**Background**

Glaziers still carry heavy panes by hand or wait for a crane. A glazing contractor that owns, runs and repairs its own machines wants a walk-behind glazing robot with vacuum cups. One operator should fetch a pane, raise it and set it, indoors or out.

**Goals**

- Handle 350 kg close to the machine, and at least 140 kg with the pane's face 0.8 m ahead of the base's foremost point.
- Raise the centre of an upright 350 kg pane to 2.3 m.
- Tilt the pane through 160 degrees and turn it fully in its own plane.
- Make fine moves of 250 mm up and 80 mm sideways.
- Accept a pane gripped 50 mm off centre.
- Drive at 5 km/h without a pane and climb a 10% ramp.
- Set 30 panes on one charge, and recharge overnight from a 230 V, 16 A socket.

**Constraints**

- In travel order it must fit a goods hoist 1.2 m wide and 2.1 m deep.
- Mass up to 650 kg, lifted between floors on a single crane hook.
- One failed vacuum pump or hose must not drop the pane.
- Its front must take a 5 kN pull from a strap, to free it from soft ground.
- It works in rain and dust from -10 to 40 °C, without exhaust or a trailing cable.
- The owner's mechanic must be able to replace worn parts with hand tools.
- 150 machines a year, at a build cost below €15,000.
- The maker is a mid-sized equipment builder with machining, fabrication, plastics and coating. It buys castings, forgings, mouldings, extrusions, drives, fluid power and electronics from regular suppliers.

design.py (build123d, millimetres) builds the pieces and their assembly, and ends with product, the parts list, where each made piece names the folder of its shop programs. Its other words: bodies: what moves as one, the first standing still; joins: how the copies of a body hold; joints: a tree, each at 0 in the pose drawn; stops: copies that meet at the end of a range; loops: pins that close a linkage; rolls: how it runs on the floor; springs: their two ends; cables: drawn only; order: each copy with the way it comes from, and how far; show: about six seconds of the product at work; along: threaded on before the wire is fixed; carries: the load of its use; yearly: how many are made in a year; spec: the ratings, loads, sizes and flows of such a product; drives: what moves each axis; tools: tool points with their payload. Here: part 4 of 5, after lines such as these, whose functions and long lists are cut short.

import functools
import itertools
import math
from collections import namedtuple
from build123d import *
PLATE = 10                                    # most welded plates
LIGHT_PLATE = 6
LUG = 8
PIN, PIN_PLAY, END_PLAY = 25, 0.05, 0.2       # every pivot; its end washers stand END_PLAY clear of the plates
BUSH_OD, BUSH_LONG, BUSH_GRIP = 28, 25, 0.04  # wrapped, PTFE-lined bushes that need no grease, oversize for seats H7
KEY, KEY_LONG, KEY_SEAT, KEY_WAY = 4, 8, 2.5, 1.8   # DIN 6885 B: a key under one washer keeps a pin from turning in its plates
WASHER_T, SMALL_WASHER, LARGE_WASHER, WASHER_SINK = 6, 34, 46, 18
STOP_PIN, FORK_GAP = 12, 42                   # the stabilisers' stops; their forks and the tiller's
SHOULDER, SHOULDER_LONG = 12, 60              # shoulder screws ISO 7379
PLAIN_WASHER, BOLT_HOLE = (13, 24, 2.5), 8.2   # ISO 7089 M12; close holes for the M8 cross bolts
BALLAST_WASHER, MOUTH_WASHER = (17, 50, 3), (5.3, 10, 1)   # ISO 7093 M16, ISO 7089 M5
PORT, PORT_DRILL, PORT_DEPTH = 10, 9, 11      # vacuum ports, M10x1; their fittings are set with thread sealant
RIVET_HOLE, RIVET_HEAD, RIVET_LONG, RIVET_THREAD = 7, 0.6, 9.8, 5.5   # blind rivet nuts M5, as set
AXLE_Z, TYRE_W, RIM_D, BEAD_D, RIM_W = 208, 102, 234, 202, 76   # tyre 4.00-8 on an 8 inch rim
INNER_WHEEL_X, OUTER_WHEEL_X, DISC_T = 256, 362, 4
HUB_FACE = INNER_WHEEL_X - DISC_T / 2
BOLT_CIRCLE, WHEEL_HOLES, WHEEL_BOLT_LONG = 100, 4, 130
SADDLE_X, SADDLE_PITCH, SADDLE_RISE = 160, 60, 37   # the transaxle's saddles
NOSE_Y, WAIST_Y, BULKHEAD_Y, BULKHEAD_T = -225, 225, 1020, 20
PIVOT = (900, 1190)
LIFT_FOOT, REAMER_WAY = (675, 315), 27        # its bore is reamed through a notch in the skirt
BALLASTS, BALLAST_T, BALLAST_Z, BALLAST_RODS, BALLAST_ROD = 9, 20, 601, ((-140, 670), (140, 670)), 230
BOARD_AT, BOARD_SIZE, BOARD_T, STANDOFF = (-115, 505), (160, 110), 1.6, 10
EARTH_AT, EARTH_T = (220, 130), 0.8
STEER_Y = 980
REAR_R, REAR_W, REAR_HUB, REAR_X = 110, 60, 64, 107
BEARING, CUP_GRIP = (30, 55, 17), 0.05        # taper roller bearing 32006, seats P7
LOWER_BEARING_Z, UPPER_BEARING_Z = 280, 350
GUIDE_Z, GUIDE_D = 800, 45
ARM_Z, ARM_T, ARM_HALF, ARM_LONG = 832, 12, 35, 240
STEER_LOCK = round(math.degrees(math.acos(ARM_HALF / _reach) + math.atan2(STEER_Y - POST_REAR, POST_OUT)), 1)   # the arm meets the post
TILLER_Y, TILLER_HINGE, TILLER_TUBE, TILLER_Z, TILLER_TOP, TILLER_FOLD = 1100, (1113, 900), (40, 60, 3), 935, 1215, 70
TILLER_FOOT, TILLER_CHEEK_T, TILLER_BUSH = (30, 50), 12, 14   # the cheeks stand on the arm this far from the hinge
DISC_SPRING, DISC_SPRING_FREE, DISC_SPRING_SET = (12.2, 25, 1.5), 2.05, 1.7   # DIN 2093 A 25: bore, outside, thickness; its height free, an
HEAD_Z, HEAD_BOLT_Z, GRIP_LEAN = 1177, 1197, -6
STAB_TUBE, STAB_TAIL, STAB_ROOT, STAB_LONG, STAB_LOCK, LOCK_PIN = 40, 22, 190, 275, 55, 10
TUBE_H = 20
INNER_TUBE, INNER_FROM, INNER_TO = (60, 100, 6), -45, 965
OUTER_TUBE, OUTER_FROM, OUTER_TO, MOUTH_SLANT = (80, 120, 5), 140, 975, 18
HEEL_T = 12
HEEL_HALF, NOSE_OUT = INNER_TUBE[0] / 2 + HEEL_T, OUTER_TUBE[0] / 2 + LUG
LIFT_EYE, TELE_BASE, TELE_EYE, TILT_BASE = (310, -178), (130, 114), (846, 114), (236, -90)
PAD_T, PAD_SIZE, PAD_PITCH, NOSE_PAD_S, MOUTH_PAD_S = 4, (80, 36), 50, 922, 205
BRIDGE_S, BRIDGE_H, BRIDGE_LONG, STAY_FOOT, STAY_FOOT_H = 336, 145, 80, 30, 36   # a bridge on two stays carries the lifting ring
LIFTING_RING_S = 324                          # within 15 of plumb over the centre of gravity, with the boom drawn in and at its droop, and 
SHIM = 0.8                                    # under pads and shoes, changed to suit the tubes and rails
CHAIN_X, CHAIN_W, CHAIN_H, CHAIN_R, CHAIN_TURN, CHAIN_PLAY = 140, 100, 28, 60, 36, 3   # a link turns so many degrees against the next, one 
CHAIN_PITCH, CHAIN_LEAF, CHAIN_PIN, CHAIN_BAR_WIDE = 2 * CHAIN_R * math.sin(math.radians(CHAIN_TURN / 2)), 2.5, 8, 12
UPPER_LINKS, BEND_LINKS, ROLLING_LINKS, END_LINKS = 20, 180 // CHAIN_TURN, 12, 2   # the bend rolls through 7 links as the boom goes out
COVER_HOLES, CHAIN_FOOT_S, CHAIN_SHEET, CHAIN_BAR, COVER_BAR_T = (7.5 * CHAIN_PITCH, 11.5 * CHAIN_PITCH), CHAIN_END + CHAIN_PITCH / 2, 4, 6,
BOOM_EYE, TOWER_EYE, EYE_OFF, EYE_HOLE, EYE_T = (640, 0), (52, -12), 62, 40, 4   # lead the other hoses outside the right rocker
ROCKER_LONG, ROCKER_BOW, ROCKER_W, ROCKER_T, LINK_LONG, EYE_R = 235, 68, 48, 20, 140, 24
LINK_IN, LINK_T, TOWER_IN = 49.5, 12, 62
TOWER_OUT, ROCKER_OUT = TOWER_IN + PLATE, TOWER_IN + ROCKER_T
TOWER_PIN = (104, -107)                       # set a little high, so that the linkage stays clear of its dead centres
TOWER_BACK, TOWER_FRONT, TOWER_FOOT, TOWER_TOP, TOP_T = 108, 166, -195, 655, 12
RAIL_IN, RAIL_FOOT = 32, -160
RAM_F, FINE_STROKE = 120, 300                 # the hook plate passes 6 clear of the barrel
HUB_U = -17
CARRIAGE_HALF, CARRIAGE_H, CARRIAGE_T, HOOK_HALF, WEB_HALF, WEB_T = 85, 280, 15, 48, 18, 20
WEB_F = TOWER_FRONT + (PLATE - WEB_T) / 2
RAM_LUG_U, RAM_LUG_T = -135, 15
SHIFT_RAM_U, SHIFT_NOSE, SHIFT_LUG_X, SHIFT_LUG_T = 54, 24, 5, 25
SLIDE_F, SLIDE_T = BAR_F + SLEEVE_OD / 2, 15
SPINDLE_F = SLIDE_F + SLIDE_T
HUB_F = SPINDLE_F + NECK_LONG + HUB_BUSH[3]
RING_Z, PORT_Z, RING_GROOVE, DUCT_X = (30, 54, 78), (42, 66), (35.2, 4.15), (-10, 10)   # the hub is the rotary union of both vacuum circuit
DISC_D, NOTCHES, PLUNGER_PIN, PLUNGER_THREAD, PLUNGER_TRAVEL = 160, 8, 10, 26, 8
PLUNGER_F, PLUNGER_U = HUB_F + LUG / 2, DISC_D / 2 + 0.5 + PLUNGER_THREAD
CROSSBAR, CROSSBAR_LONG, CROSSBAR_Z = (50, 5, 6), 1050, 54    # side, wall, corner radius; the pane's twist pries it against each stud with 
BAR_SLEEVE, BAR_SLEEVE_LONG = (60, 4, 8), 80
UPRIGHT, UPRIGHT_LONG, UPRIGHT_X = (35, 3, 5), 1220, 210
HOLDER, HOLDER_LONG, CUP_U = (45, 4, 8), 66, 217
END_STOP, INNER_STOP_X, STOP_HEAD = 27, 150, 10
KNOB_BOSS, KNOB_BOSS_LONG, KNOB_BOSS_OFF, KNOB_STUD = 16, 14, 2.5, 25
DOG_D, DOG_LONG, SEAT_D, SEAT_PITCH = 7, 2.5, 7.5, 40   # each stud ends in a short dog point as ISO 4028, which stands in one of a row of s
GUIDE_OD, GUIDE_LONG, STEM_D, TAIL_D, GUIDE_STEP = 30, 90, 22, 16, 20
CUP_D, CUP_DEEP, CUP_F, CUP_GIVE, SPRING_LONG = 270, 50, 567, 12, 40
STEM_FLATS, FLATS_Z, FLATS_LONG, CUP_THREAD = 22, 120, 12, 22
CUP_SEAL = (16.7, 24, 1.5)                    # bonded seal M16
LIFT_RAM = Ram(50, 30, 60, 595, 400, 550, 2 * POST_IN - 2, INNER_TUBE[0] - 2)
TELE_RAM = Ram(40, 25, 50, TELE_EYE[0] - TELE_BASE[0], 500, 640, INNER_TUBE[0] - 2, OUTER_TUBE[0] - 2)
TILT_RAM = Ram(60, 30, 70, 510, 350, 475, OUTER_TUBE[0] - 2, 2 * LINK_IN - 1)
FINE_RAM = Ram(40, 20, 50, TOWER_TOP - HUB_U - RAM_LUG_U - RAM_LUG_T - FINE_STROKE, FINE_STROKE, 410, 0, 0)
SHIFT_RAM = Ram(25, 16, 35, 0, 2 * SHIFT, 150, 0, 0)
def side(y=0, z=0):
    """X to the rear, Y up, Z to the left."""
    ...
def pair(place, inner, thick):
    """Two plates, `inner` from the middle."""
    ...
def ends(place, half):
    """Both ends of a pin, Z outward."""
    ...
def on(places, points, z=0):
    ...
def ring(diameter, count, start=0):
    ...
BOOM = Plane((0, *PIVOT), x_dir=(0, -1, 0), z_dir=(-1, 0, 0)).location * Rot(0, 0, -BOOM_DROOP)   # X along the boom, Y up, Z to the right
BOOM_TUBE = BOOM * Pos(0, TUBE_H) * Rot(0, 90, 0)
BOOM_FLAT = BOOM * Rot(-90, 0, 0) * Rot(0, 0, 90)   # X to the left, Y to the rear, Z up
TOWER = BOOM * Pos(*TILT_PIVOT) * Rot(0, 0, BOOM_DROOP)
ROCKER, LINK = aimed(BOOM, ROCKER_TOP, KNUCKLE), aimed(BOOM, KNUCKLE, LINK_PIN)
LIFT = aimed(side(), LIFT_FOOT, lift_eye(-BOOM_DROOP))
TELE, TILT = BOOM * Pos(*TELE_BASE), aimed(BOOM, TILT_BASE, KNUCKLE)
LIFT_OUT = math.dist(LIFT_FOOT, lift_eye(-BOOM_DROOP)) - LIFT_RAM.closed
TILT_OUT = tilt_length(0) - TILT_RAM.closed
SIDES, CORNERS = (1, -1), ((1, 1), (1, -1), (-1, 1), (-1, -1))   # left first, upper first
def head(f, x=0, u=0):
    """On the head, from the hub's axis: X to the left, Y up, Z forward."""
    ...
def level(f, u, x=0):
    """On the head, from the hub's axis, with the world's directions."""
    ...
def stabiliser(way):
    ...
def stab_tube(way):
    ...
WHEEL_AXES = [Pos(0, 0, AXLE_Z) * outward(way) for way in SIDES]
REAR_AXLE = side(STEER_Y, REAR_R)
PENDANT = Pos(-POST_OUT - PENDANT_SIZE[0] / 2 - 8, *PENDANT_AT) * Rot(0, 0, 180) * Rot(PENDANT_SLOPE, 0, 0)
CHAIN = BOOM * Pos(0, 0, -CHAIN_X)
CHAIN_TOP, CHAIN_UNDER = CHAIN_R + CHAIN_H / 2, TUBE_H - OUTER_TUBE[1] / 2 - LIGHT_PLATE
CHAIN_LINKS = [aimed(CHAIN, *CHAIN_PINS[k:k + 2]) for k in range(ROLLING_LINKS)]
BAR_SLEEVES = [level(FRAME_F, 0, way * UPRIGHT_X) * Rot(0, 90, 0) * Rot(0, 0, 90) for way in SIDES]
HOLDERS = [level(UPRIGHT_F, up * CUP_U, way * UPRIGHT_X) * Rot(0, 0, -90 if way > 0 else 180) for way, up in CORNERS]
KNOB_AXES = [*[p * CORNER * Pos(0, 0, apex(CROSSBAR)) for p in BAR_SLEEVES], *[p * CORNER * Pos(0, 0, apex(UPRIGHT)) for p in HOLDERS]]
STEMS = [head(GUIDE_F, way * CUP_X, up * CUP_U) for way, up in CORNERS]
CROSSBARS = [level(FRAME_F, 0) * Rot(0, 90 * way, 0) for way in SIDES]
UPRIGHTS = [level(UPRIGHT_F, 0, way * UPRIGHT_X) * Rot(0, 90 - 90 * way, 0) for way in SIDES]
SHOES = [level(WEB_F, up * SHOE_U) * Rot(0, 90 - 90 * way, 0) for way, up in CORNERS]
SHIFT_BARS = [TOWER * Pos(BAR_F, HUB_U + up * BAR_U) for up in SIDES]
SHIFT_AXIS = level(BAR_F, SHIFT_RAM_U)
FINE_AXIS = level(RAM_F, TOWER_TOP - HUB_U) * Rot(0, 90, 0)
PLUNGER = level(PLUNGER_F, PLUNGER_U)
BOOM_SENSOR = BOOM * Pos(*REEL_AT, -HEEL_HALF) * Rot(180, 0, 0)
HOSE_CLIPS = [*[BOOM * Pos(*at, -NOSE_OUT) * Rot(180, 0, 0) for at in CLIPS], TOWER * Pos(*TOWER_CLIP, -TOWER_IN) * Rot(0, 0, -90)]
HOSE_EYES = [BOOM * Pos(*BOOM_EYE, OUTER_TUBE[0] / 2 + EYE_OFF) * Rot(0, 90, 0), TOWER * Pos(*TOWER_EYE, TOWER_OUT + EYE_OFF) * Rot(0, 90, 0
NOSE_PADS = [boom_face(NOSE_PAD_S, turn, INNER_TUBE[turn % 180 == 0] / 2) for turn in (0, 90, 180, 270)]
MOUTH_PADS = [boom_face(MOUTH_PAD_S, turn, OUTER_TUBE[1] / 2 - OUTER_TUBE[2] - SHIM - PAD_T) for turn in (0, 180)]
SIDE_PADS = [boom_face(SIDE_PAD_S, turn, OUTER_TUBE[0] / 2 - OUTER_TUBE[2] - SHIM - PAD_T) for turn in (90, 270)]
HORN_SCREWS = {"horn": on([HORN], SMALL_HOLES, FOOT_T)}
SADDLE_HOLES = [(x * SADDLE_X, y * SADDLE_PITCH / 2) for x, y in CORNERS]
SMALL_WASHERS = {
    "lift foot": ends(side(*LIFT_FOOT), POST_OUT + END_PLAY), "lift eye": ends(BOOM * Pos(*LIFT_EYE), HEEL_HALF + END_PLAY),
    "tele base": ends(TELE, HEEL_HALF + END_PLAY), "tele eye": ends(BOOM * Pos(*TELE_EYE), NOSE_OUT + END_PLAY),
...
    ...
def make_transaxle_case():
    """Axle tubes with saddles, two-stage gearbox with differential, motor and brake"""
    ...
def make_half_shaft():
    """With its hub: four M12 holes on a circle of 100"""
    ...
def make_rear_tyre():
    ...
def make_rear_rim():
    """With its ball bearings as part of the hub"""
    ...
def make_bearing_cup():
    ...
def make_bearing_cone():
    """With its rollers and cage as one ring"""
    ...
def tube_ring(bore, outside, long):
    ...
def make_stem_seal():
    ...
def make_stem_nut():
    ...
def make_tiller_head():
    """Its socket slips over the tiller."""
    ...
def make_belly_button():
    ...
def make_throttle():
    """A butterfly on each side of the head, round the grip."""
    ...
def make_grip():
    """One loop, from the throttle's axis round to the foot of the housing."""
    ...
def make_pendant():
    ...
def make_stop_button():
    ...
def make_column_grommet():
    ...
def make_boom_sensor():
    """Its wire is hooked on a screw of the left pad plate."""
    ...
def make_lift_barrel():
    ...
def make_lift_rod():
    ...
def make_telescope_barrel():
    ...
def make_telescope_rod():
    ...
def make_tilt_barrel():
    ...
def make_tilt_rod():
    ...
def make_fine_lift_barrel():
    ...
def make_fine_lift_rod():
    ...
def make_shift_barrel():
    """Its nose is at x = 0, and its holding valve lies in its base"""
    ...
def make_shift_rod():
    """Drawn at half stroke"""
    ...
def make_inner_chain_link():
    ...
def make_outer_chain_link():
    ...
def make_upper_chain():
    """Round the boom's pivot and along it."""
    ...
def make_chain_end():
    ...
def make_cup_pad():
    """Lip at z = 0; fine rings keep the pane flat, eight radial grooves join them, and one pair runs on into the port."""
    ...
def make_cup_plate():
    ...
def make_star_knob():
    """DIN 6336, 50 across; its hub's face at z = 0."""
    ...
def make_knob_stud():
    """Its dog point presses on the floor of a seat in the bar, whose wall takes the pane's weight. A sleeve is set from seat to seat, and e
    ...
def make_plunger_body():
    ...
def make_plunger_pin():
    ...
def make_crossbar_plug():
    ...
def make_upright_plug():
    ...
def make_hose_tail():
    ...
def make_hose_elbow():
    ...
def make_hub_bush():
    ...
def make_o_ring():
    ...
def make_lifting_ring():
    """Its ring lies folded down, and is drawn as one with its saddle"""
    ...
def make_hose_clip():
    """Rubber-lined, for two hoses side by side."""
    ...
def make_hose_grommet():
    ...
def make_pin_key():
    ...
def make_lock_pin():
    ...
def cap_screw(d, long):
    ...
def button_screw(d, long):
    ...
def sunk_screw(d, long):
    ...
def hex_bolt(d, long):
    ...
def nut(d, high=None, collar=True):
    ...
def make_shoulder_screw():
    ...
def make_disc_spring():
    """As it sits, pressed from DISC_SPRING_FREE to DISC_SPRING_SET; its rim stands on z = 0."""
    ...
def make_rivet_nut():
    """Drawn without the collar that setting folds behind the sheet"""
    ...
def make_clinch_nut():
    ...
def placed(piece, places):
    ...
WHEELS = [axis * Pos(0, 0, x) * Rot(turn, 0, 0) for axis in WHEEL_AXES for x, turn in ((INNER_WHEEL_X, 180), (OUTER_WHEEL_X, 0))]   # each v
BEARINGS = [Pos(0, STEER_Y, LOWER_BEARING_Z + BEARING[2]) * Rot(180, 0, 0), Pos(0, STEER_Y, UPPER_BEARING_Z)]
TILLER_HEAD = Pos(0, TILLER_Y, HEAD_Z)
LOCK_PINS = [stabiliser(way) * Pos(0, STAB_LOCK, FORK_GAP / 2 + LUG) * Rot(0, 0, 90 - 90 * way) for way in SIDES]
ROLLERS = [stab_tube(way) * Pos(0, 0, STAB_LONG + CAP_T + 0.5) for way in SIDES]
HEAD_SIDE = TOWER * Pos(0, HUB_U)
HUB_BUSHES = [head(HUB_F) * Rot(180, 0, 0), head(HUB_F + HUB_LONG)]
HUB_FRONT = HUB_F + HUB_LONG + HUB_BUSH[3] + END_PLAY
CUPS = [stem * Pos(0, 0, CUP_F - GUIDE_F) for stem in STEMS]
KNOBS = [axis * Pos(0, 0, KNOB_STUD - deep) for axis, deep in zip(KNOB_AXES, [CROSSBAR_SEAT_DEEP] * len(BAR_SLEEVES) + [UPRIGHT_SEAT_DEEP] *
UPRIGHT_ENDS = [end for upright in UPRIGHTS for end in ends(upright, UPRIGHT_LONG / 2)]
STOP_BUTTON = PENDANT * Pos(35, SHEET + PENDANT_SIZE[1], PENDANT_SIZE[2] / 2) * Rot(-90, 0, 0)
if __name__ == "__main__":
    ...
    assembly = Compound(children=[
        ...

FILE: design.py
        PENDANT * make_pendant(),  # Pendant-1
        STOP_BUTTON * make_stop_button(),  # Emergency stop button-1
        Pos(0, 0, AXLE_Z) * make_transaxle_case(),  # Transaxle-1
        *placed(make_half_shaft(), WHEEL_AXES),  # Half shaft
        *placed(make_rim(), WHEELS),  # Rim
        *placed(make_tyre(), WHEELS),  # Tyre
        *placed(make_twin_spacer(), [axis * Pos(0, 0, INNER_WHEEL_X + DISC_T / 2) for axis in WHEEL_AXES]),  # Twin spacer
        Pos(0, STEER_Y) * make_rear_fork(),  # Rear fork-1
        Pos(0, STEER_Y) * make_steering_stem(),  # Steering stem-1
        *placed(make_bearing_cup(), BEARINGS),  # Bearing cup
        *placed(make_bearing_cone(), BEARINGS),  # Bearing cone
        Pos(0, STEER_Y, LOWER_BEARING_Z - 12) * make_stem_seal(),  # Stem seal-1
        Pos(0, STEER_Y, UPPER_BEARING_Z + BEARING[2]) * make_stem_nut(),  # Stem nut-1
        REAR_AXLE * make_rear_axle(),  # Rear axle-1
        REAR_AXLE * make_axle_spacer(),  # Axle spacer-1
        *placed(make_rear_rim(), ends(REAR_AXLE, REAR_X)),  # Rear rim
        *placed(make_rear_tyre(), ends(REAR_AXLE, REAR_X)),  # Rear tyre
        Pos(0, STEER_Y) * make_steering_column(),  # Steering column-1

        Pos(0, STEER_Y, ARM_Z + ARM_T) * make_column_grommet(),  # Column grommet-1
        Pos(0, STEER_Y, GUIDE_Z) * make_column_bush(),  # Column bush-1
        Pos(0, STEER_Y, ARM_Z) * make_steering_arm(),  # Steering arm-1
        *placed(make_tiller_lug(), pair(side(), FORK_GAP / 2, LUG)),  # Tiller lug
        Pos(0, TILLER_Y) * make_tiller(),  # Tiller-1
        *placed(make_tiller_cheek(), pair(side(), TILLER_TUBE[0] / 2 - TILLER_CHEEK_T, TILLER_CHEEK_T)),  # Tiller cheek
        TILLER_HEAD * make_tiller_head(),  # Tiller head-1
        TILLER_HEAD * make_belly_button(),  # Belly button-1
        *placed(make_throttle(), [TILLER_HEAD * Pos(way * 45, 0, 0) * side(20, 208) for way in SIDES]),  # Throttle
        *placed(make_grip(), [TILLER_HEAD * Pos(0, 20, 208) * Rot(-GRIP_LEAN, 0, 0) * Rot(0, 0, 90 - 90 * way) for way in SIDES]),  # Grip
        *placed(make_stabiliser_root(), [stabiliser(way) * Rot(-90, 0, 0) for way in SIDES]),  # Stabiliser root
        *placed(make_stabiliser_arm(), [stab_tube(way) for way in SIDES]),  # Stabiliser arm
        *placed(make_roller_stub(), [stab_tube(way) * Pos(0, 0, STAB_LONG) for way in SIDES]),  # Roller stub
        *placed(make_roller(), ROLLERS),  # Roller
        *placed(make_lock_pin(), LOCK_PINS),  # Lock pin
        BOOM_TUBE * make_inner_boom(),  # Inner boom-1
        *placed(make_heel_cheek(), pair(BOOM, INNER_TUBE[0] / 2, HEEL_T)),  # Heel cheek
        BOOM * make_heel_boss(),  # Heel boss-1
        BOOM_FLAT * Pos(0, 0, CHAIN_TOP) * make_chain_cover(),  # Chain cover-1
        BOOM_FLAT * Pos(0, 0, CHAIN_TOP - COVER_BAR_T) * make_cover_bar(),  # Cover bar-1
        BOOM_SENSOR * make_boom_sensor(),  # Boom sensor-1
        CHAIN * make_upper_chain(),  # Upper chain-1
        *placed(make_pad_shim(), NOSE_PADS + on(MOUTH_PADS, [(0, 0)], PAD_T)),  # Pad shim
        *placed(make_nose_pad(), on(NOSE_PADS, [(0, 0)], SHIM)),  # Nose pad
        BOOM_TUBE * make_outer_boom(),  # Outer boom-1
        *placed(make_pad_plate(), pair(BOOM, OUTER_TUBE[0] / 2, LUG)),  # Pad plate
        *placed(make_ring_stay(), pair(BOOM * Pos(BRIDGE_S, 0), NOSE_OUT, LUG)),  # Ring stay
        BOOM_FLAT * Pos(0, -BRIDGE_S, BRIDGE_H) * make_ring_bridge(),  # Ring bridge-1
        BOOM_FLAT * Pos(0, -LIFTING_RING_S, BRIDGE_H + PLATE) * make_lifting_ring(),  # Lifting ring-1
        *placed(make_nose_plate(), pair(BOOM, OUTER_TUBE[0] / 2, LUG)),  # Nose plate
        BOOM_FLAT * Pos(0, -OUTER_TO - 1, TUBE_H + 47) * Rot(0, 0, 180) * Rot(-62, 0, 0) * make_nose_cap(),  # Nose cap-1
        TOWER * make_nose_boss(),  # Nose boss-1
        *placed(make_rocker_stub(), ends(ROCKER, NOSE_OUT)),  # Rocker stub
        BOOM_FLAT * Pos(0, 0, CHAIN_UNDER) * make_chain_foot(),  # Chain foot-1
        *[place * make_inner_chain_link() for place in CHAIN_LINKS[0::2]],  # Inner chain link
        *[place * make_outer_chain_link() for place in CHAIN_LINKS[1::2]],  # Outer chain link
        CHAIN * make_chain_end(),  # Chain end-1
        *placed(make_mouth_pad(), MOUTH_PADS),  # Mouth pad
        *placed(make_pad_keeper(), on(MOUTH_PADS, [(0, 0)], SHIM)),  # Pad keeper
        *placed(make_hose_clip(), HOSE_CLIPS),  # Hose clip
        *placed(make_hose_eye(), HOSE_EYES),  # Hose eye
        *placed(make_hose_grommet(), HOSE_EYES),  # Hose grommet
        *placed(make_side_pad(), SIDE_PADS),  # Side pad
        *placed(make_side_shim(), on(SIDE_PADS, [(0, 0)], PAD_T)),  # Side shim
        LIFT * make_lift_barrel(),  # Lift cylinder barrel-1
        LIFT * Pos(LIFT_OUT, 0) * make_lift_rod(),  # Lift cylinder rod-1
        TELE * make_telescope_barrel(),  # Telescope cylinder barrel-1
        TELE * make_telescope_rod(),  # Telescope cylinder rod-1
        TILT * make_tilt_barrel(),  # Tilt cylinder barrel-1
        TILT * Pos(TILT_OUT, 0) * make_tilt_rod(),  # Tilt cylinder rod-1
        *placed(make_post_pin(), [side(*PIVOT), side(*LIFT_FOOT)]),  # Post pin
        *placed(make_heel_pin(), [BOOM * Pos(*LIFT_EYE), TELE]),  # Heel pin
        *placed(make_boom_pin(), [BOOM * Pos(*TELE_EYE), BOOM * Pos(*TILT_BASE)]),  # Boom pin
        TOWER * make_tilt_pin(),  # Tilt pin-1
        LINK * make_knuckle_pin(),  # Knuckle pin-1
        *placed(make_rocker(), pair(ROCKER, TOWER_IN, ROCKER_T)),  # Rocker
        *placed(make_link(), pair(LINK, LINK_IN, LINK_T)),  # Link
        *placed(make_link_stub(), ends(TOWER * Pos(*TOWER_PIN), LINK_IN)),  # Link stub
        *placed(make_tower_side(), pair(TOWER, TOWER_IN, PLATE)),  # Tower side
        *placed(make_tower_rail(), [head(TOWER_FRONT, -way * (TOWER_OUT + RAIL_IN) / 2, -HUB_U) for way in SIDES]),  # Tower rail
        level(0, TOWER_TOP - HUB_U) * make_tower_top(),  # Tower top-1
        *placed(make_tower_boss(), ends(TOWER * Pos(*TOWER_PIN), TOWER_IN + BUSH_LONG / 2)),  # Tower boss
        FINE_AXIS * make_fine_lift_barrel(),  # Fine lift cylinder barrel-1
        FINE_AXIS * Pos(FINE_STROKE, 0) * make_fine_lift_rod(),  # Fine lift cylinder rod-1
        head(WEB_F + WEB_T) * make_carriage_plate(),  # Carriage plate-1
        head(WEB_F) * make_carriage_web(),  # Carriage web-1
        head(WEB_F - PLATE) * make_hook_plate(),  # Hook plate-1
        level(0, RAM_LUG_U) * make_ram_lug(),  # Ram lug-1
        pair(HEAD_SIDE, CARRIAGE_HALF, PLATE)[1] * make_left_cheek(),  # Left cheek-1
        pair(HEAD_SIDE, CARRIAGE_HALF, PLATE)[0] * make_right_cheek(),  # Right cheek-1
        *placed(make_slide_shoe(), SHOES),  # Slide shoe
        *placed(make_shoe_shim(), [shoe * Pos(0, SHIM - WEB_T) * Rot(90, 0, 0) for shoe in SHOES]),  # Shoe shim
        *placed(make_shift_bar(), SHIFT_BARS),  # Shift bar
        head(SLIDE_F) * make_slide_plate(),  # Slide plate-1
        *placed(make_slide_sleeve(), SHIFT_BARS),  # Slide sleeve
        HEAD_SIDE * Pos(0, 0, -SHIFT_LUG_X - SHIFT_LUG_T) * make_shift_lug(),  # Shift lug-1
        level(0, PLUNGER_U - WEB_T) * make_plunger_bracket(),  # Plunger bracket-1
        SHIFT_AXIS * Pos(SHIFT_LUG_X, 0) * make_shift_barrel(),  # Shift cylinder barrel-1
        SHIFT_AXIS * Pos(SHIFT_LUG_X, 0) * make_shift_rod(),  # Shift cylinder rod-1
        head(SPINDLE_F) * make_spindle(),  # Spindle-1
        *placed(make_o_ring(), [head(HUB_F + z) for z in RING_Z]),  # O-ring
        PLUNGER * make_plunger_body(),  # Index plunger body-1
        PLUNGER * make_plunger_pin(),  # Index plunger pin-1
        head(HUB_F) * make_hub(),  # Hub-1
        *placed(make_hub_bush(), HUB_BUSHES),  # Hub bush
        head(HUB_F) * make_index_disc(),  # Index disc-1
        head(HUB_FRONT) * make_hub_washer(),  # Hub washer-1
        head(HUB_FRONT + WASHER_T) * hex_bolt(12, 25),  # Hub bolt, thread lock-1
        *placed(make_crossbar_half(), CROSSBARS),  # Crossbar half
        *placed(make_crossbar_plug(), [bar * Pos(0, 0, CROSSBAR_LONG / 2) for bar in CROSSBARS]),  # Crossbar plug
        *placed(make_crossbar_sleeve(), BAR_SLEEVES),  # Crossbar sleeve
        *placed(make_upright(), UPRIGHTS),  # Upright
        *placed(make_upright_plug(), UPRIGHT_ENDS),  # Upright plug
        *placed(make_holder_sleeve(), HOLDERS),  # Holder sleeve
        *placed(make_knob_boss(), on(KNOB_AXES, [(0, 0)], KNOB_BOSS_OFF)),  # Knob boss
        *placed(make_star_knob(), KNOBS),  # Star knob
        *placed(make_knob_stud(), KNOBS),  # Knob stud
        *placed(make_stem_guide(), STEMS),  # Stem guide
        *placed(make_cup_stem(), STEMS),  # Cup stem
        *placed(make_cup_spring(), [stem * Pos(0, 0, GUIDE_STEP) for stem in STEMS]),  # Cup spring
        *placed(nut(16, 8, collar=False), [stem * Rot(180, 0, 0) for stem in STEMS]),  # Stem tail nut, thread lock
        *placed(tube_ring(*CUP_SEAL), on(CUPS, [(0, 0)], -CUP_DEEP - CUP_SEAL[2])),  # Cup seal
        *placed(make_cup_plate(), CUPS),  # Suction cup plate
        *placed(make_cup_pad(), CUPS),  # Suction cup pad
        *placed(make_hose_elbow(), ELBOWS),  # Hose elbow
        *placed(make_hose_tail(), every(HOSE_TAILS)),  # Hose tail
        *placed(make_pin_key(), every(PIN_KEYS)),  # Pin key
        *placed(make_small_washer(), every(SMALL_WASHERS)),  # Small washer
        *placed(make_large_washer(), every(LARGE_WASHERS)),  # Large washer
        *placed(sunk_screw(8, 20), every(PIN_SCREWS)),  # Pin screw, thread lock
        *placed(tube_ring(PIN, BUSH_OD + BUSH_GRIP, BUSH_LONG), every(BUSHES)),  # Bush
        *placed(tube_ring(PIN, BUSH_OD + BUSH_GRIP, ROCKER_T), every(SHORT_BUSHES)),  # Short bush
        *placed(tube_ring(PIN, BUSH_OD + BUSH_GRIP, LINK_T), every(LINK_BUSHES)),  # Link bush
        *placed(tube_ring(SHOULDER, TILLER_BUSH + BUSH_GRIP, TILLER_CHEEK_T), every(TILLER_BUSHES)),  # Tiller bush
        *placed(make_friction_washer(), every(FRICTION_WASHERS)),  # Friction washer
        *placed(make_disc_spring(), DISC_SPRINGS),  # Disc spring
        *placed(cap_screw(6, 10), every(CAP_SCREWS)),  # Cap screw, thread lock
        *placed(cap_screw(6, 10), every(HORN_SCREWS)),  # Horn screw, nylon patch
        *placed(cap_screw(6, 12), every(LONG_SCREWS)),  # Long cap screw, thread lock
        *placed(make_clinch_nut(), every(CLINCH_NUTS)),  # Clinch nut
        *placed(make_rivet_nut(), every(RIVET_NUTS)),  # Rivet nut
        *placed(hex_bolt(6, CROSSBAR[0]), every(BAR_STOPS)),  # Crossbar stop bolt, thread lock
        *placed(hex_bolt(6, UPRIGHT[0]), every(UPRIGHT_STOPS)),  # Upright stop bolt, thread lock
        *placed(sunk_screw(3, 6), every(INLET_SCREWS)),  # Inlet screw, thread lock
        *placed(button_screw(5, 12), every(BUTTON_SCREWS)),  # Button screw, nylon patch
        *placed(button_screw(3, 6), every(PAN_SCREWS)),  # Pan screw, nylon patch
        *placed(hex_bolt(6, 16), every(PAD_SCREWS)),  # Pad screw, thread lock
        *placed(tube_ring(*MOUTH_WASHER), every(MOUTH_WASHERS)),  # Mouth washer
        *placed(button_screw(5, 10), every(SHORT_SCREWS)),  # Short button screw, thread lock
        *placed(sunk_screw(5, 10), every(NOSE_SCREWS)),  # Nose screw, thread lock
        *placed(sunk_screw(5, 30), every(SHOE_SCREWS)),  # Shoe screw, nylon patch
        *placed(cap_screw(8, 20), every(SADDLE_BOLTS)),  # Saddle screw, thread lock
        *placed(cap_screw(10, 25), every(SPINDLE_SCREWS)),  # Spindle screw, thread lock
        *placed(hex_bolt(12, WHEEL_BOLT_LONG), every(WHEEL_BOLTS)),  # Wheel bolt, thread lock
        *placed(tube_ring(*BALLAST_WASHER), every(BALLAST_WASHERS)),  # Ballast washer
        *placed(tube_ring(*PLAIN_WASHER), every(PLAIN_WASHERS)),  # Plain washer
        *placed(make_shoulder_screw(), every(SHOULDER_SCREWS)),  # Shoulder screw
        *placed(nut(10), every(M10_NUTS)),  # Lock nut M10
        *placed(nut(16), every(M16_NUTS)),  # Lock nut M16
        *placed(hex_bolt(8, 60), every(CROSS_BOLTS)),  # Cross bolt
        *placed(nut(8), every(M8_NUTS)),  # Lock nut M8
    ])

# ======================================================================== Product
def copies(name, *numbers):
    return [f"{name}-{k}" for k in numbers]


def numbered(name, table):
    """The copies of a table of places, by job: [(copy, place), ...]."""
    count = itertools.count(1)
    return {job: [(f"{name}-{next(count)}", place) for place in places] for job, places in table.items()}


def xyz(vector):
    return [round(v, 4) for v in vector]


def point(place, x=0, y=0, z=0):
    return xyz((place * Pos(x, y, z)).position)


def way(place, x=0, y=0, z=0):
    """A direction of a place, in the world."""
    return xyz(((place * Pos(x, y, z)).position - place.position).normalized())


SMALL = [numbered(name, table) for name, table in (
    ("Hose tail", HOSE_TAILS), ("Bush", BUSHES), ("Short bush", SHORT_BUSHES), ("Link bush", LINK_BUSHES), ("Tiller bush", TILLER_BUSHES), ("Pin key", PIN_KEYS),
    ("Friction washer", FRICTION_WASHERS), ("Mouth washer", MOUTH_WASHERS), ("Ballast washer", BALLAST_WASHERS), ("Small washer", SMALL_WASHERS), ("Large washer", LARGE_WASHERS),
    ("Pin screw, thread lock", PIN_SCREWS), ("Cap screw, thread lock", CAP_SCREWS), ("Horn screw, nylon patch", HORN_SCREWS),
    ("Button screw, nylon patch", BUTTON_SCREWS), ("Pan screw, nylon patch", PAN_SCREWS), ("Pad screw, thread lock", PAD_SCREWS),
    ("Short button screw, thread lock", SHORT_SCREWS), ("Nose screw, thread lock", NOSE_SCREWS), ("Shoe screw, nylon patch", SHOE_SCREWS), ("Saddle screw, thread lock", SADDLE_BOLTS),
    ("Spindle screw, thread lock", SPINDLE_SCREWS), ("Plain washer", PLAIN_WASHERS), ("Wheel bolt, thread lock", WHEEL_BOLTS), ("Shoulder screw", SHOULDER_SCREWS),
    ("Long cap screw, thread lock", LONG_SCREWS), ("Clinch nut", CLINCH_NUTS), ("Rivet nut", RIVET_NUTS), ("Crossbar stop bolt, thread lock", BAR_STOPS),
    ("Upright stop bolt, thread lock", UPRIGHT_STOPS), ("Inlet screw, thread lock", INLET_SCREWS), ("Cross bolt", CROSS_BOLTS), ("Lock nut M8", M8_NUTS), ("Lock nut M10", M10_NUTS), ("Lock nut M16", M16_NUTS))]


def small(*jobs):
    """The small parts that do these jobs."""
    return [copy for job in jobs for kind in SMALL for copy, _ in kind.get(job, [])]


def put(names, comes, travel, **more):
    return {"put": [names] if isinstance(names, str) else names, "from": list(comes), "travel": travel, **more}


def fit(*jobs, travel=30):
    """Steps that put in the small parts of these jobs, each along its own axis."""
    steps = []
    for job in jobs:
        for kind in SMALL:
            ways = {}
            for copy, place in kind.get(job, []):
                ways.setdefault(tuple(way(place, z=1)), []).append(copy)
            steps += [put(names, comes, travel) for comes, names in ways.items()]
    return steps


def each(name, places, travel, sense=1, first=1):
    return [put(f"{name}-{k}", way(place, z=sense), travel) for k, place in enumerate(places, first)]


def joined(how, piece, *others):
    return [[piece, other, how] for other in others]


def made(material, finish, *names):
    return {name: {"folder": name.lower().replace(" ", "_"), "material": material, "finish": finish} for name in names}


def unit(bought, finish, material, grams, *threads, **more):
    return {"bought": bought, "finish": finish, "material": material, "grams": grams, **({"threads": list(threads)} if threads else {}), **more}


def thread(male, d, pitch, start, end):
    return {"male": male, "d": d, "pitch": pitch, "from": list(start), "to": list(end)}


def cylinder(name, ram, barrel_grams, rod_grams, barrel_threads=(), rod_threads=()):
    bought = f"double-acting hydraulic cylinder {ram.bore}/{ram.rod} x {ram.stroke}, {OIL_BAR} bar, with double holding valve"
    bought += ", PTFE-lined eyes" * (ram.rod_eye > 0) + ", pressure transducer and lowering screw" * (ram is LIFT_RAM)
    return {f"{name} cylinder barrel": unit(bought, BLUE, "steel", barrel_grams, *barrel_threads), f"{name} cylinder rod": unit(bought, "chrome", "steel", rod_grams, *rod_threads)}


def chain_threads(screws, off):
    return [thread(False, 6, 1, point(CHAIN.inverse() * place, z=-off), point(CHAIN.inverse() * place, z=-off - CHAIN_BAR)) for place in screws]


def push(ram):
    return round(math.pi / 4 * ram.bore ** 2 * OIL_BAR / 10)


def pull(ram):
    return round(math.pi / 4 * (ram.bore ** 2 - ram.rod ** 2) * OIL_BAR / 10)


OIL_BAR, VACUUM_BAR, PAYLOAD = 160, 0.8, 350
BLUE, LIME, ZINC, BLACK = "#1470c0 paint", "#b0e24a plastic", "zinc steel", "black plastic"
S355, S235, ACETAL = "structural steel S355", "mild steel S235", "acetal (POM)"
LEFT, RIGHT, REAR, FRONT, ABOVE, BELOW = (1, 0, 0), (-1, 0, 0), (0, 1, 0), (0, -1, 0), (0, 0, 1), (0, 0, -1)
AHEAD, BEHIND, OVER, UNDER = way(BOOM, x=1), way(BOOM, x=-1), way(BOOM, y=1), way(BOOM, y=-1)
HANDS, HAND_WAYS = ("left", "right"), (LEFT, RIGHT)
CUP_NAMES = ("upper left", "lower left", "upper right", "lower right")
TRANSAXLE = "gear motor 24 V 900 W, 40:1, as a transaxle with differential and spring brake, axle load 1000 kg"
DRIVE_WHEEL, REAR_WHEEL = "pneumatic wheel 4.00-8, block tread, 4 holes PCD 100", "wheel 220 x 60, solid rubber on a steel centre with ball bearings, bore 25"
TAPER_BEARING, HEAD_UNIT = "taper roller bearing 32006", "tiller head 24 V with throttle, belly switch and key"
PENDANT_UNIT, CUP_UNIT = "pendant 24 V on a coiled lead, with membrane keys, a hard-wired release key and emergency stop", "suction cup 270, ribbed, on an aluminium plate"
KNOB_UNIT, PLUNGER_UNIT = f"star knob DIN 6336 50 with stud M10x{KNOB_STUD} of class 8.8, dog point {DOG_D} x {DOG_LONG}", "index plunger M16x1.5, pin 10, with rest position"
CHAIN_UNIT = "energy chain 100 x 28, R 60, with steel M6 inserts in its mounting links"

PIECES = {
    **made(S355, BLUE, "Deck", "Nose rail", "Skirt", "Waist plate", "Cross plate", "Bumper", "Towing lug", "Post cheek", "Battery rail", "Front web", "Rear web", "Valve tray",
           "Column guide", "Chain bar", "Hose eye", "Steering housing", "Upper jaw", "Lower jaw", "Stop pin", "Tiller", "Tiller cheek", "Stabiliser root", "Stabiliser arm", "Roller stub",
           "Inner boom", "Heel cheek", "Heel boss", "Outer boom", "Pad plate", "Nose plate", "Nose cap", "Nose boss", "Rocker stub", "Chain foot", "Rocker", "Link", "Link stub",
           "Tower side", "Tower rail", "Tower top", "Tower boss", "Carriage plate", "Carriage web", "Hook plate", "Ram lug", "Left cheek", "Right cheek",
           "Slide plate", "Slide sleeve", "Shift lug", "Plunger bracket", "Steering stem", "Rear fork", "Jaw web", "Cover bar", "Ring stay", "Ring bridge"),
    **made(S235, BLUE, "Pendant tray", "Gauge panel", "Box wall", "Box lid", "Box floor", "Box cover", "Chain cover"),
    **made(S235, ZINC, "Ballast plate", "Battery strap", "Small washer", "Large washer", "Hub washer", "Axle spacer", "Pad keeper"),
    **made(S355, ZINC, "Steering column", "Steering arm", "Tiller lug", "Hub", "Index disc", "Crossbar half", "Crossbar sleeve", "Upright", "Holder sleeve", "Knob boss", "Stem guide"),
    **made("alloy steel 42CrMo4", ZINC, "Post pin", "Heel pin", "Boom pin", "Tilt pin", "Knuckle pin", "Rear axle", "Spindle"),
    **made("steel C45", "chrome", "Shift bar"), **made("steel C45", ZINC, "Cup stem"), **made("spring steel", ZINC, "Cup spring"),
    **made(ACETAL, "white plastic", "Roller", "Column bush", "Nose pad", "Mouth pad", "Side pad", "Slide shoe"),
    **made("aluminium 6061-T6", "aluminium", "Twin spacer"), **made("ASA", LIME, "Hood"), **made("FR4", "green plastic", "Logic board"),
    "Bulkhead": {**made(S355, BLUE, "Bulkhead")["Bulkhead"], "threads": [thread(False, 16, 2, (x, z, 0), (x, z, BULKHEAD_T)) for x, z in BALLAST_RODS]},

    **made("steel DC01", ZINC, "Pad shim", "Shoe shim", "Side shim"), **made("phenolic laminate", "#6b4226 plastic", "Friction washer"),
    "Disc spring": unit(f"disc spring DIN 2093 A, 25 x 12.2 x 1.5, 2930 N, {DISC_SPRING_FREE} high when free, zinc flake", ZINC, "spring steel 51CrV4", 4.4),
    "Edge trim": unit("rubber edge trim for 3 mm sheet", "black rubber", "rubber EPDM", 8),
    "Lid seal": unit("self-adhesive foam rubber strip 6 x 6", "black rubber", "rubber EPDM", 10),
    "Mains inlet": unit("mains inlet 230 V 16 A, IP67, with gasket and sprung cap, 6.3 mm tabs", BLACK, "PA6", 45),
    "Lifting ring": unit("weld-on lifting ring, 1 t", BLUE, "steel", 250), "Lashing ring": unit("weld-on lashing ring, 20 kN", BLUE, "steel", 250),
    "Hose clip": unit("rubber-lined P-clip for two hoses of 9", ZINC, "steel", 12), "Hose grommet": unit(f"grommet {EYE_HOLE} x {EYE_HOLE - 8} for {EYE_T} mm plate", "black rubber", "rubber EPDM", 8),
    "Pin key": unit(f"square-ended parallel key DIN6885 B {KEY} x {KEY} x {KEY_LONG}, steel C45", "steel", "steel", 1),
    "Ballast washer": unit("large washer ISO7093 M16, 50 x 3, zinc steel", ZINC, "steel", 41),
    "Horn": unit("alarm horn 24 V, 100 dB, with its own back-up supply, a hold-off input and a disarm input for a key contact", BLACK, "ABS", 180),
    "Earth stud": unit("weld stud M6 x 12, ISO 13918 PT, steel 4.8, copper plated", "copper", "steel", 3, thread(True, 6, 1, (0, 0, EARTH_T), (0, 0, 12))),
    "Earth terminal": unit("ring terminal M6, crimped on two earth wires of 1.5 mm2", "tin", "copper", 1),
    "Boom sensor": unit("draw-wire length and angle sensor 24 V, 600 mm, RS-485, IP67", BLACK, "aluminium", 220),
    "Rivet nut": unit("blind rivet nut M5 with reduced head, as set in 3 mm sheet", ZINC, "steel", 1.6, thread(False, 5, 0.8, (0, 0, RIVET_THREAD - RIVET_LONG), (0, 0, -RIVET_LONG))),
    "Cup seal": unit("bonded seal M16, 16.7 x 24 x 1.5, nitrile, self-centring", ZINC, "steel", 2),
    "Battery pad": unit("self-adhesive rubber strip 40 x 3", "black rubber", "rubber EPDM", 40), "Column grommet": unit("grommet 25 for a cable of 8", "black rubber", "rubber EPDM", 5),
    "Battery": unit("sealed lead-acid battery 12 V 95 Ah", "dark grey plastic", "lead", 29000),
    "Power pack": unit(f"hydraulic power pack 24 V 800 W, 2.5 l/min, relief {OIL_BAR} bar, tank 2 l", "dark grey paint", "steel", 9500),
    "Valve block": unit("hydraulic valve block 24 V, proportional inlet and five 4/3 solenoid sections", "blackened steel", "steel", 7500),
    "Lean sensor": unit("inclination sensor 24 V, two axes, 10 degrees, two outputs of 0 to 10 V", BLACK, "PA6", 80),
    "Vacuum pump": unit("piston vacuum pump 24 V 40 W, 1.5 m3/h", "aluminium", "aluminium", 1200),
    "Vacuum tank": unit("vacuum reserve tank 0.5 l", "aluminium", "aluminium", 450),
    "Vacuum manifold": unit("vacuum manifold 24 V with filter, check valve, release valve and vacuum switch", "aluminium", "aluminium", 500),
    "Traction controller": unit("traction controller 24 V 120 A with brake output", BLACK, "aluminium", 600),
    "Charger": unit("sealed battery charger 230 V to 24 V 12 A with mains fuse and drive inhibit", "aluminium", "aluminium", 1500),
    "Contactor": unit("main contactor 24 V 150 A", BLACK, "PA6", 450),
    "Main fuse": unit("bolt-down fuse 125 A in its holder", BLACK, "PA6", 120),
    "Vacuum gauge": unit("panel vacuum gauge 50, -1 to 0 bar", "white plastic", "ABS", 110),
    "Isolator": unit("battery isolator switch 24 V 200 A, with a potential-free auxiliary contact that closes when off", "red plastic", "PA6", 220),
    "Pendant": unit(PENDANT_UNIT, "#d5d7d8 plastic", "ABS", 750), "Emergency stop button": unit(PENDANT_UNIT, "red plastic", "ABS", 30),
    "Standoff": unit("hexagon standoff M3x10, male-female", "brass", "brass", 2, thread(True, 3, 0.5, (0, 0, 0), (0, 0, -6)), thread(False, 3, 0.5, (0, 0, STANDOFF), (0, 0, STANDOFF - 7))),
    "Transaxle": unit(TRANSAXLE, "dark grey paint", "aluminium", 17000, *[thread(False, 8, 1.25, (x, y, SADDLE_RISE), (x, y, SADDLE_RISE - 16)) for x, y in SADDLE_HOLES]),
    "Half shaft": unit(TRANSAXLE, "steel", "steel", 2700, *[thread(False, 12, 1.75, (x, y, HUB_FACE), (x, y, HUB_FACE - 17.5)) for x, y in ring(BOLT_CIRCLE, WHEEL_HOLES)]),
    "Rim": unit(DRIVE_WHEEL, "#c9ccd0 paint", "steel", 2100), "Tyre": unit(DRIVE_WHEEL, "black rubber", "rubber", 2900),
    "Rear rim": unit(REAR_WHEEL, "#c9ccd0 paint", "steel", 1300), "Rear tyre": unit(REAR_WHEEL, "black rubber", "rubber", 1400),
    "Bearing cup": unit(TAPER_BEARING, "steel", "steel", 60), "Bearing cone": unit(TAPER_BEARING, "steel", "steel", 110),
    "Stem seal": unit("shaft seal 40x55x7", "black rubber", "rubber NBR", 12),
    "Stem nut": unit("self-locking bearing nut M30x1.5", "steel", "steel", 55, thread(False, BEARING[0], 1.5, (0, 0, 0), (0, 0, 9))),
    "Tiller head": unit(HEAD_UNIT, "#8d9094 plastic", "PA6", 1100), "Belly button": unit(HEAD_UNIT, "#d22a28 plastic", "PA6", 90),
    "Throttle": unit(HEAD_UNIT, "#2fa84a plastic", "PA6", 30), "Grip": unit(HEAD_UNIT, BLACK, "PA6", 300),
    "Lock pin": unit("detent pin 10 x 60 with ring", ZINC, "steel", 55),
    "Upper chain": unit(CHAIN_UNIT, BLACK, "PA6-GF30", 920, *chain_threads(CAP_SCREWS["upper chain"], CHAIN_SHEET)),
    **{f"{kind} chain link": unit(CHAIN_UNIT, BLACK, "PA6-GF30", 40) for kind in ("Inner", "Outer")},
    "Chain end": unit(CHAIN_UNIT, BLACK, "PA6-GF30", 80, *chain_threads(LONG_SCREWS["chain end"], LIGHT_PLATE)),
    **cylinder("Lift", LIFT_RAM, 5600, 3700), **cylinder("Telescope", TELE_RAM, 4800, 3100), **cylinder("Tilt", TILT_RAM, 5700, 3500),
    **cylinder("Fine lift", FINE_RAM, 3300, 1400, [thread(True, 16, 2, (0, 0, 0), (-34, 0, 0))], [thread(True, 16, 2, (FINE_RAM.closed, 0, 0), (FINE_RAM.closed + RAM_LUG_T + 21, 0, 0))]),
    **cylinder("Shift", SHIFT_RAM, 700, 350, [thread(True, SHIFT_NOSE, 1.5, (0, 0, 0), (SHIFT_LUG_T, 0, 0))],
               [thread(True, 10, 1.5, (CARRIAGE_HALF - SHIFT_LUG_X, 0, 0), (CARRIAGE_HALF - SHIFT_LUG_X + PLATE + 15, 0, 0))]),
    "O-ring": unit("O-ring 34 x 3", "black rubber", "rubber NBR", 1),
    "Index plunger body": unit(PLUNGER_UNIT, "blackened steel", "steel", 45, thread(True, 16, 1.5, (0, 0, 0), (0, 0, -PLUNGER_THREAD))),
    "Index plunger pin": unit(PLUNGER_UNIT, BLACK, "steel", 40),
    "Hub bush": unit("flanged composite bush 40x44x26", "bronze", "bronze", 60),
    **{name: unit(f"wrapped PTFE-lined bush {bore}x{outside}x{long}", "bronze", "bronze", grams) for name, bore, outside, long, grams in (
        ("Bush", PIN, BUSH_OD, BUSH_LONG, 24), ("Short bush", PIN, BUSH_OD, ROCKER_T, 19), ("Link bush", PIN, BUSH_OD, LINK_T, 12), ("Tiller bush", SHOULDER, TILLER_BUSH, TILLER_CHEEK_T, 4))},
    "Crossbar plug": unit("square tube plug 50", BLACK, "HDPE", 14), "Upright plug": unit("square tube plug 35", BLACK, "HDPE", 8),
    "Star knob": unit(KNOB_UNIT, BLACK, "PA6", 25), "Knob stud": unit(KNOB_UNIT, ZINC, "steel", 25, thread(True, 10, 1.5, (0, 0, 0), (0, 0, DOG_LONG - KNOB_STUD))),
    "Suction cup plate": unit(CUP_UNIT, "aluminium", "aluminium", 1000, thread(False, TAIL_D, 1.5, (0, 0, -CUP_DEEP), (0, 0, CUP_THREAD - CUP_DEEP))),
    "Suction cup pad": unit(CUP_UNIT, "black rubber", "rubber EPDM", 750),
    "Hose elbow": unit("hose elbow M10x1 for 9 mm bore", "nickel", "brass", 25, thread(True, PORT, 1, (0, 0, 0), (0, 0, -8))),
    "Hose tail": unit("hose tail M10x1 for 9 mm bore", "nickel", "brass", 14, thread(True, PORT, 1, (0, 0, 0), (0, 0, -8))),
    "Shoulder screw": unit("shoulder screw ISO 7379 12 x 60, M10", "blackened steel", "steel", 80, thread(True, 10, 1.5, (0, 0, -SHOULDER_LONG), (0, 0, -SHOULDER_LONG - 16))),
    **{name: {"bought": size} for name, size in {
        "Ballast rod, thread lock": f"ROD M16x{BALLAST_ROD}", "Hub bolt, thread lock": "ISO4017 M12x25", "Stem tail nut, thread lock": "ISO4035 M16x1.5", "Pin screw, thread lock": "ISO10642 M8x20",
        "Cap screw, thread lock": "ISO4762 M6x10", "Horn screw, nylon patch": "ISO4762 M6x10",
        "Button screw, nylon patch": "ISO7380 M5x12", "Pan screw, nylon patch": "ISO7045 M3x6", "Pad screw, thread lock": "ISO4017 M6x16",
        "Short button screw, thread lock": "ISO7380 M5x10", "Nose screw, thread lock": "ISO10642 M5x10", "Shoe screw, nylon patch": "ISO10642 M5x30", "Saddle screw, thread lock": "ISO4762 M8x20",
        "Spindle screw, thread lock": "ISO4762 M10x25", "Wheel bolt, thread lock": f"ISO4017 M12x{WHEEL_BOLT_LONG}", "Mouth washer": "ISO7089 M5", "Lock nut M10": "ISO7040 M10",
        "Lock nut M16": "ISO7040 M16", "Cross bolt": "ISO4017 M8x60", "Plain washer": "ISO7089 M12", "Lock nut M8": "ISO7040 M8", "Earth lock nut": "ISO7040 M6",
        "Long cap screw, thread lock": "ISO4762 M6x12", "Clinch nut": "CLINCH M6", "Inlet screw, thread lock": "ISO10642 M3x6",
        "Crossbar stop bolt, thread lock": f"ISO4017 M6x{CROSSBAR[0]}", "Upright stop bolt, thread lock": f"ISO4017 M6x{UPRIGHT[0]}"}.items()}}

OUTER_WELDMENT = ["Outer boom-1", *copies("Pad plate", 1, 2), *copies("Nose plate", 1, 2), "Nose cap-1", "Nose boss-1", *copies("Rocker stub", 1, 2), "Chain foot-1", "Hose eye-1",
                  *copies("Ring stay", 1, 2), "Ring bridge-1", "Lifting ring-1", *small("nose")]
ROLLING_CHAIN = [f"{kind} chain link-{k + 1}" for k in range(ROLLING_LINKS // 2) for kind in ("Inner", "Outer")]
BODIES = {
    "chassis": ["Deck-1"],
    **{f"{hand} wheels": [f"Half shaft-{k}", *copies("Rim", 2 * k - 1, 2 * k), *copies("Tyre", 2 * k - 1, 2 * k), f"Twin spacer-{k}", *small(f"{hand} wheels")] for k, hand in enumerate(HANDS, 1)},
    "steering": ["Rear fork-1", "Steering stem-1", *copies("Bearing cone", 1, 2), "Stem nut-1", "Rear axle-1", "Axle spacer-1", "Steering column-1", "Column grommet-1", "Steering arm-1",
                 *copies("Tiller lug", 1, 2), *copies("Disc spring", 1, 2), *small("rear axle", "column", "tiller")],
    **{f"{hand} rear wheel": [f"Rear rim-{k}", f"Rear tyre-{k}"] for k, hand in enumerate(HANDS, 1)},
    "tiller": ["Tiller-1", *copies("Tiller cheek", 1, 2), "Tiller head-1", "Belly button-1", *copies("Throttle", 1, 2), *copies("Grip", 1, 2), *small("head", "tiller cheeks")],
    **{f"{hand} stabiliser": [f"Stabiliser root-{k}", f"Stabiliser arm-{k}", f"Roller stub-{k}", *small(f"{hand} roller")] for k, hand in enumerate(HANDS, 1)},
    **{f"{hand} roller": [f"Roller-{k}"] for k, hand in enumerate(HANDS, 1)},
    **{f"{hand} lock pin": [f"Lock pin-{k}"] for k, hand in enumerate(HANDS, 1)},
    "inner boom": ["Inner boom-1", *copies("Heel cheek", 1, 2), "Heel boss-1", "Chain cover-1", "Cover bar-1", "Upper chain-1", *copies("Nose pad", 1, 2, 3, 4), *copies("Pad shim", 1, 2, 3, 4),
                   *copies("Heel pin", 1, 2), "Boom sensor-1", *small("heel", "boom sensor", "upper chain", "nose pads", "lift eye", "tele base")],
    "lift barrel": ["Lift cylinder barrel-1"], "lift rod": ["Lift cylinder rod-1"], "telescope barrel": ["Telescope cylinder barrel-1"], "telescope rod": ["Telescope cylinder rod-1"],
    "outer boom": [*OUTER_WELDMENT, "Chain end-1", *copies("Side pad", 1, 2), *copies("Side shim", 1, 2), *copies("Mouth pad", 1, 2), *copies("Pad shim", 5, 6),
                   *copies("Pad keeper", 1, 2), *copies("Boom pin", 1, 2), *copies("Hose clip", 1, 2), "Hose grommet-1", *small("clips", "chain end", "mouth", "sides", "tele eye", "tilt base", "rocker top")],
    **{f"chain {k}": [link] for k, link in enumerate(ROLLING_CHAIN, 1)},
    "tilt barrel": ["Tilt cylinder barrel-1"], "tilt rod": ["Tilt cylinder rod-1"],
    "rockers": [*copies("Rocker", 1, 2), "Knuckle pin-1", *small("rockers", "knuckle")],
    **{f"{hand} link": [f"Link-{k}", f"Link stub-{k}", *small(f"{hand} link eye", f"{hand} link")] for k, hand in enumerate(HANDS[::-1], 1)},
    "tower": [*copies("Tower side", 1, 2), *copies("Tower rail", 1, 2), "Tower top-1", *copies("Tower boss", 1, 2), "Tilt pin-1", "Fine lift cylinder barrel-1",
              "Hose eye-2", "Hose grommet-2", "Hose clip-3", *small("tower", "tilt pin", "tower top", "tower clip")],
    "carriage": ["Carriage plate-1", "Carriage web-1", "Hook plate-1", "Ram lug-1", "Left cheek-1", "Right cheek-1", *copies("Slide shoe", 1, 2, 3, 4), *copies("Shoe shim", 1, 2, 3, 4), *copies("Shift bar", 1, 2),
                 "Fine lift cylinder rod-1", "Shift cylinder rod-1", *small("shoes", "shift bars", "carriage", "shift")],
    "slide": ["Slide plate-1", *copies("Slide sleeve", 1, 2), "Shift lug-1", "Plunger bracket-1", "Shift cylinder barrel-1", "Spindle-1", *copies("O-ring", 1, 2, 3), "Index plunger body-1",
              "Hub washer-1", "Hub bolt, thread lock-1", *small("slide", "spindle", "ducts")],
    "plunger": ["Index plunger pin-1"],
    "cup frame": ["Hub-1", *copies("Hub bush", 1, 2), "Index disc-1", *copies("Crossbar half", 1, 2), *copies("Crossbar plug", 1, 2), *small("hub", "inner stops", "outer stops")],
    **{f"{hand} upright": [f"Crossbar sleeve-{k}", f"Upright-{k}", f"Knob boss-{k}", *copies("Upright plug", 2 * k - 1, 2 * k), *small(f"{hand} stops")] for k, hand in enumerate(HANDS, 1)},
    **{f"{cup} holder": [f"Holder sleeve-{k}", f"Knob boss-{k + 2}", f"Stem guide-{k}", f"Cup spring-{k}"] for k, cup in enumerate(CUP_NAMES, 1)},
    **{f"{cup} cup": [f"Cup stem-{k}", f"Stem tail nut, thread lock-{k}", f"Cup seal-{k}", f"Suction cup plate-{k}", f"Suction cup pad-{k}", f"Hose elbow-{k}"] for k, cup in enumerate(CUP_NAMES, 1)},
    **{f"{name} knob": [f"Star knob-{k}", f"Knob stud-{k}"] for k, name in enumerate(HANDS + CUP_NAMES, 1)}}

JOINS = [
    *joined("weld", "Deck-1", *copies("Nose rail", 1, 2), *copies("Skirt", 1, 2), "Waist plate-1", "Cross plate-1", "Bumper-1", *copies("Post cheek", 1, 2), "Bulkhead-1", "Steering housing-1"),
    *[join for k in (1, 2) for join in (
        *joined("weld", f"Nose rail-{k}", "Bumper-1", "Waist plate-1", "Cross plate-1"), [f"Towing lug-{k}", "Bumper-1", "weld"], [f"Battery rail-{k}", "Deck-1", "weld"],
        [f"Battery pad-{k}", f"Battery strap-{k}", "glue"],
        *joined("weld", f"Skirt-{k}", "Waist plate-1", "Bulkhead-1", f"Upper jaw-{k}", f"Lower jaw-{k}"), *joined("weld", f"Jaw web-{k}", f"Skirt-{k}", f"Upper jaw-{k}", f"Lower jaw-{k}"),
        *joined("weld", f"Post cheek-{k}", "Cross plate-1", "Front web-1", "Rear web-1", "Valve tray-1", "Bulkhead-1", "Column guide-1"),
        *joined("weld", f"Upper jaw-{k}", *copies("Stop pin", 2 * k - 1, 2 * k)), *joined("weld", f"Lower jaw-{k}", *copies("Stop pin", 2 * k - 1, 2 * k)),
        [f"Tiller lug-{k}", "Steering arm-1", "weld"], [f"Tiller cheek-{k}", "Tiller-1", "weld"], [small("tiller cheeks")[k - 1], f"Tiller cheek-{k}", "press"],
        [f"Friction washer-{k}", f"Tiller cheek-{k}", "glue"],
        [f"Hose eye-{k}", ("Outer boom-1", "Tower side-1")[k - 1], "weld"], [f"Hose grommet-{k}", f"Hose eye-{k}", "snap"], *joined("weld", f"Stabiliser arm-{k}", f"Stabiliser root-{k}", f"Roller stub-{k}"),
        *joined("weld", f"Heel cheek-{k}", "Inner boom-1", "Heel boss-1"), *joined("weld", "Outer boom-1", f"Pad plate-{k}", f"Nose plate-{k}"),
        *joined("weld", f"Nose plate-{k}", "Nose cap-1", "Nose boss-1", f"Rocker stub-{k}"), [f"Link-{k}", f"Link stub-{k}", "weld"],
        *joined("weld", f"Tower side-{k}", f"Tower rail-{k}", "Tower top-1", f"Tower boss-{k}"), [f"Tower rail-{k}", "Tower top-1", "weld"], [f"Slide sleeve-{k}", "Slide plate-1", "weld"],
        [f"Crossbar half-{k}", "Hub-1", "weld"], *joined("weld", f"Crossbar sleeve-{k}", f"Upright-{k}", f"Knob boss-{k}"),
        [f"Bearing cup-{k}", "Steering housing-1", "press"], [f"Hub bush-{k}", "Hub-1", "press"], [f"Crossbar plug-{k}", f"Crossbar half-{k}", "press"],
        *joined("press", f"Upright-{k}", *copies("Upright plug", 2 * k - 1, 2 * k)), *joined("press", f"Slide sleeve-{k}", *small("slide")[2 * k - 2:2 * k]),
        [small("heel")[k - 1], "Heel boss-1", "press"], [small("nose")[k - 1], "Nose boss-1", "press"], [small("tower")[k - 1], f"Tower boss-{k}", "press"],
        [small("rockers")[k - 1], f"Rocker-{k}", "press"], [small("right link eye", "left link eye")[k - 1], f"Link-{k}", "press"])],
    *joined("weld", "Bulkhead-1", "Column guide-1", "Gauge panel-1"), ["Chain bar-1", "Post cheek-1", "weld"], *joined("weld", "Post cheek-2", "Lashing ring-1", "Pendant tray-1"),
    *[[f"Ring stay-{k}", f"Pad plate-{k}", "weld"] for k in (1, 2)], *joined("weld", "Ring bridge-1", *copies("Ring stay", 1, 2), "Lifting ring-1"),
    *joined("weld", "Box wall-1", "Box lid-1", "Box floor-1"), ["Steering stem-1", "Rear fork-1", "weld"], ["Steering column-1", "Steering arm-1", "weld"],
    *joined("weld", "Chain cover-1", "Heel cheek-2", "Cover bar-1"), ["Cover bar-1", "Heel cheek-2", "weld"], ["Chain foot-1", "Outer boom-1", "weld"],
    *joined("weld", "Carriage plate-1", "Carriage web-1", "Left cheek-1", "Right cheek-1"), *joined("weld", "Hook plate-1", "Carriage web-1", "Ram lug-1"),
    *joined("weld", "Slide plate-1", "Shift lug-1", "Plunger bracket-1"), ["Index disc-1", "Hub-1", "weld"],
    *[join for k in (1, 2, 3, 4) for join in joined("weld", f"Holder sleeve-{k}", f"Knob boss-{k + 2}", f"Stem guide-{k}")],
    *[[f"Suction cup pad-{k}", f"Suction cup plate-{k}", "glue"] for k in (1, 2, 3, 4)],   # the rubber is bonded to its plate
    *joined("press", "Box wall-1", "Edge trim-1", *small("wall nuts")), *joined("crimp", "Box wall-1", *small("cover nuts")), *joined("crimp", "Gauge panel-1", *small("isolator nuts")),
    ["Earth stud-1", "Box floor-1", "weld"], ["Lid seal-1", "Box lid-1", "glue"], ["Stem seal-1", "Steering housing-1", "press"], ["Column grommet-1", "Steering column-1", "press"], ["Pendant-1", "Pendant tray-1", "rests"]]


def joint(name, kind, fixed, moves, place, axis, span=None, **more):
    return {"name": name, "type": kind, "on": fixed, "moves": moves, "at": point(place), "axis": list(axis), **({"range": list(span)} if span else {}), **more}


def chain_bend(pin, rolled=0):
    """The angle at a pin of the chain once its bend has rolled so many links along; a link turns in and out over two pitches."""
    def turned_in(pitches):
        pitches = max(-1, min(1, pitches))
        return 0.5 + pitches - pitches * abs(pitches) / 2
    return CHAIN_TURN * (turned_in(pin - rolled) - turned_in(pin - rolled - BEND_LINKS))


def reaching(rolled):
    """The telescope goes twice as far as the chain's bend rolls; the first and last links take up the rest."""
    return {"telescope": round(2 * rolled * CHAIN_PITCH, 2), **{f"chain {k + 1}": chain_bend(k, rolled) - chain_bend(k) for k in range(1, ROLLING_LINKS - 1)}}


def stop(name, at, *between):
    return {"joint": name, "at": at, "between": list(between)}


UPRIGHT_IN = INNER_STOP_X + (STOP_HEAD + BAR_SLEEVE_LONG) / 2 - UPRIGHT_X
UPRIGHT_OUT = CROSSBAR_LONG / 2 - END_STOP - (STOP_HEAD + BAR_SLEEVE_LONG) / 2 - UPRIGHT_X
HOLDER_IN = (BAR_SLEEVE[0] + HOLDER_LONG) / 2 - CUP_U
HOLDER_OUT = UPRIGHT_LONG / 2 - END_STOP - (STOP_HEAD + HOLDER_LONG) / 2 - CUP_U
KNOB_TURN, KNOB_OUT, LOCK_PULL = 3 * 360, 11 * 360, 70   # three turns draw a dog point clear of its seat
JOINTS = [
    *[joint(f"{hand} drive", "hinge", "chassis", f"{hand} wheels", axis, LEFT) for hand, axis in zip(HANDS, WHEEL_AXES)],
    joint("steering", "hinge", "chassis", "steering", Pos(0, STEER_Y, LOWER_BEARING_Z), ABOVE, (-STEER_LOCK, STEER_LOCK), after={"tiller": 45}),
    *[joint(f"{hand} rear wheel", "hinge", "steering", f"{hand} rear wheel", place, LEFT) for hand, place in zip(HANDS, ends(REAR_AXLE, REAR_X))],
    joint("tiller", "hinge", "steering", "tiller", side(*TILLER_HINGE), RIGHT, (0, TILLER_FOLD), holds_by=["Friction washer-1", "Tiller lug-1"]),
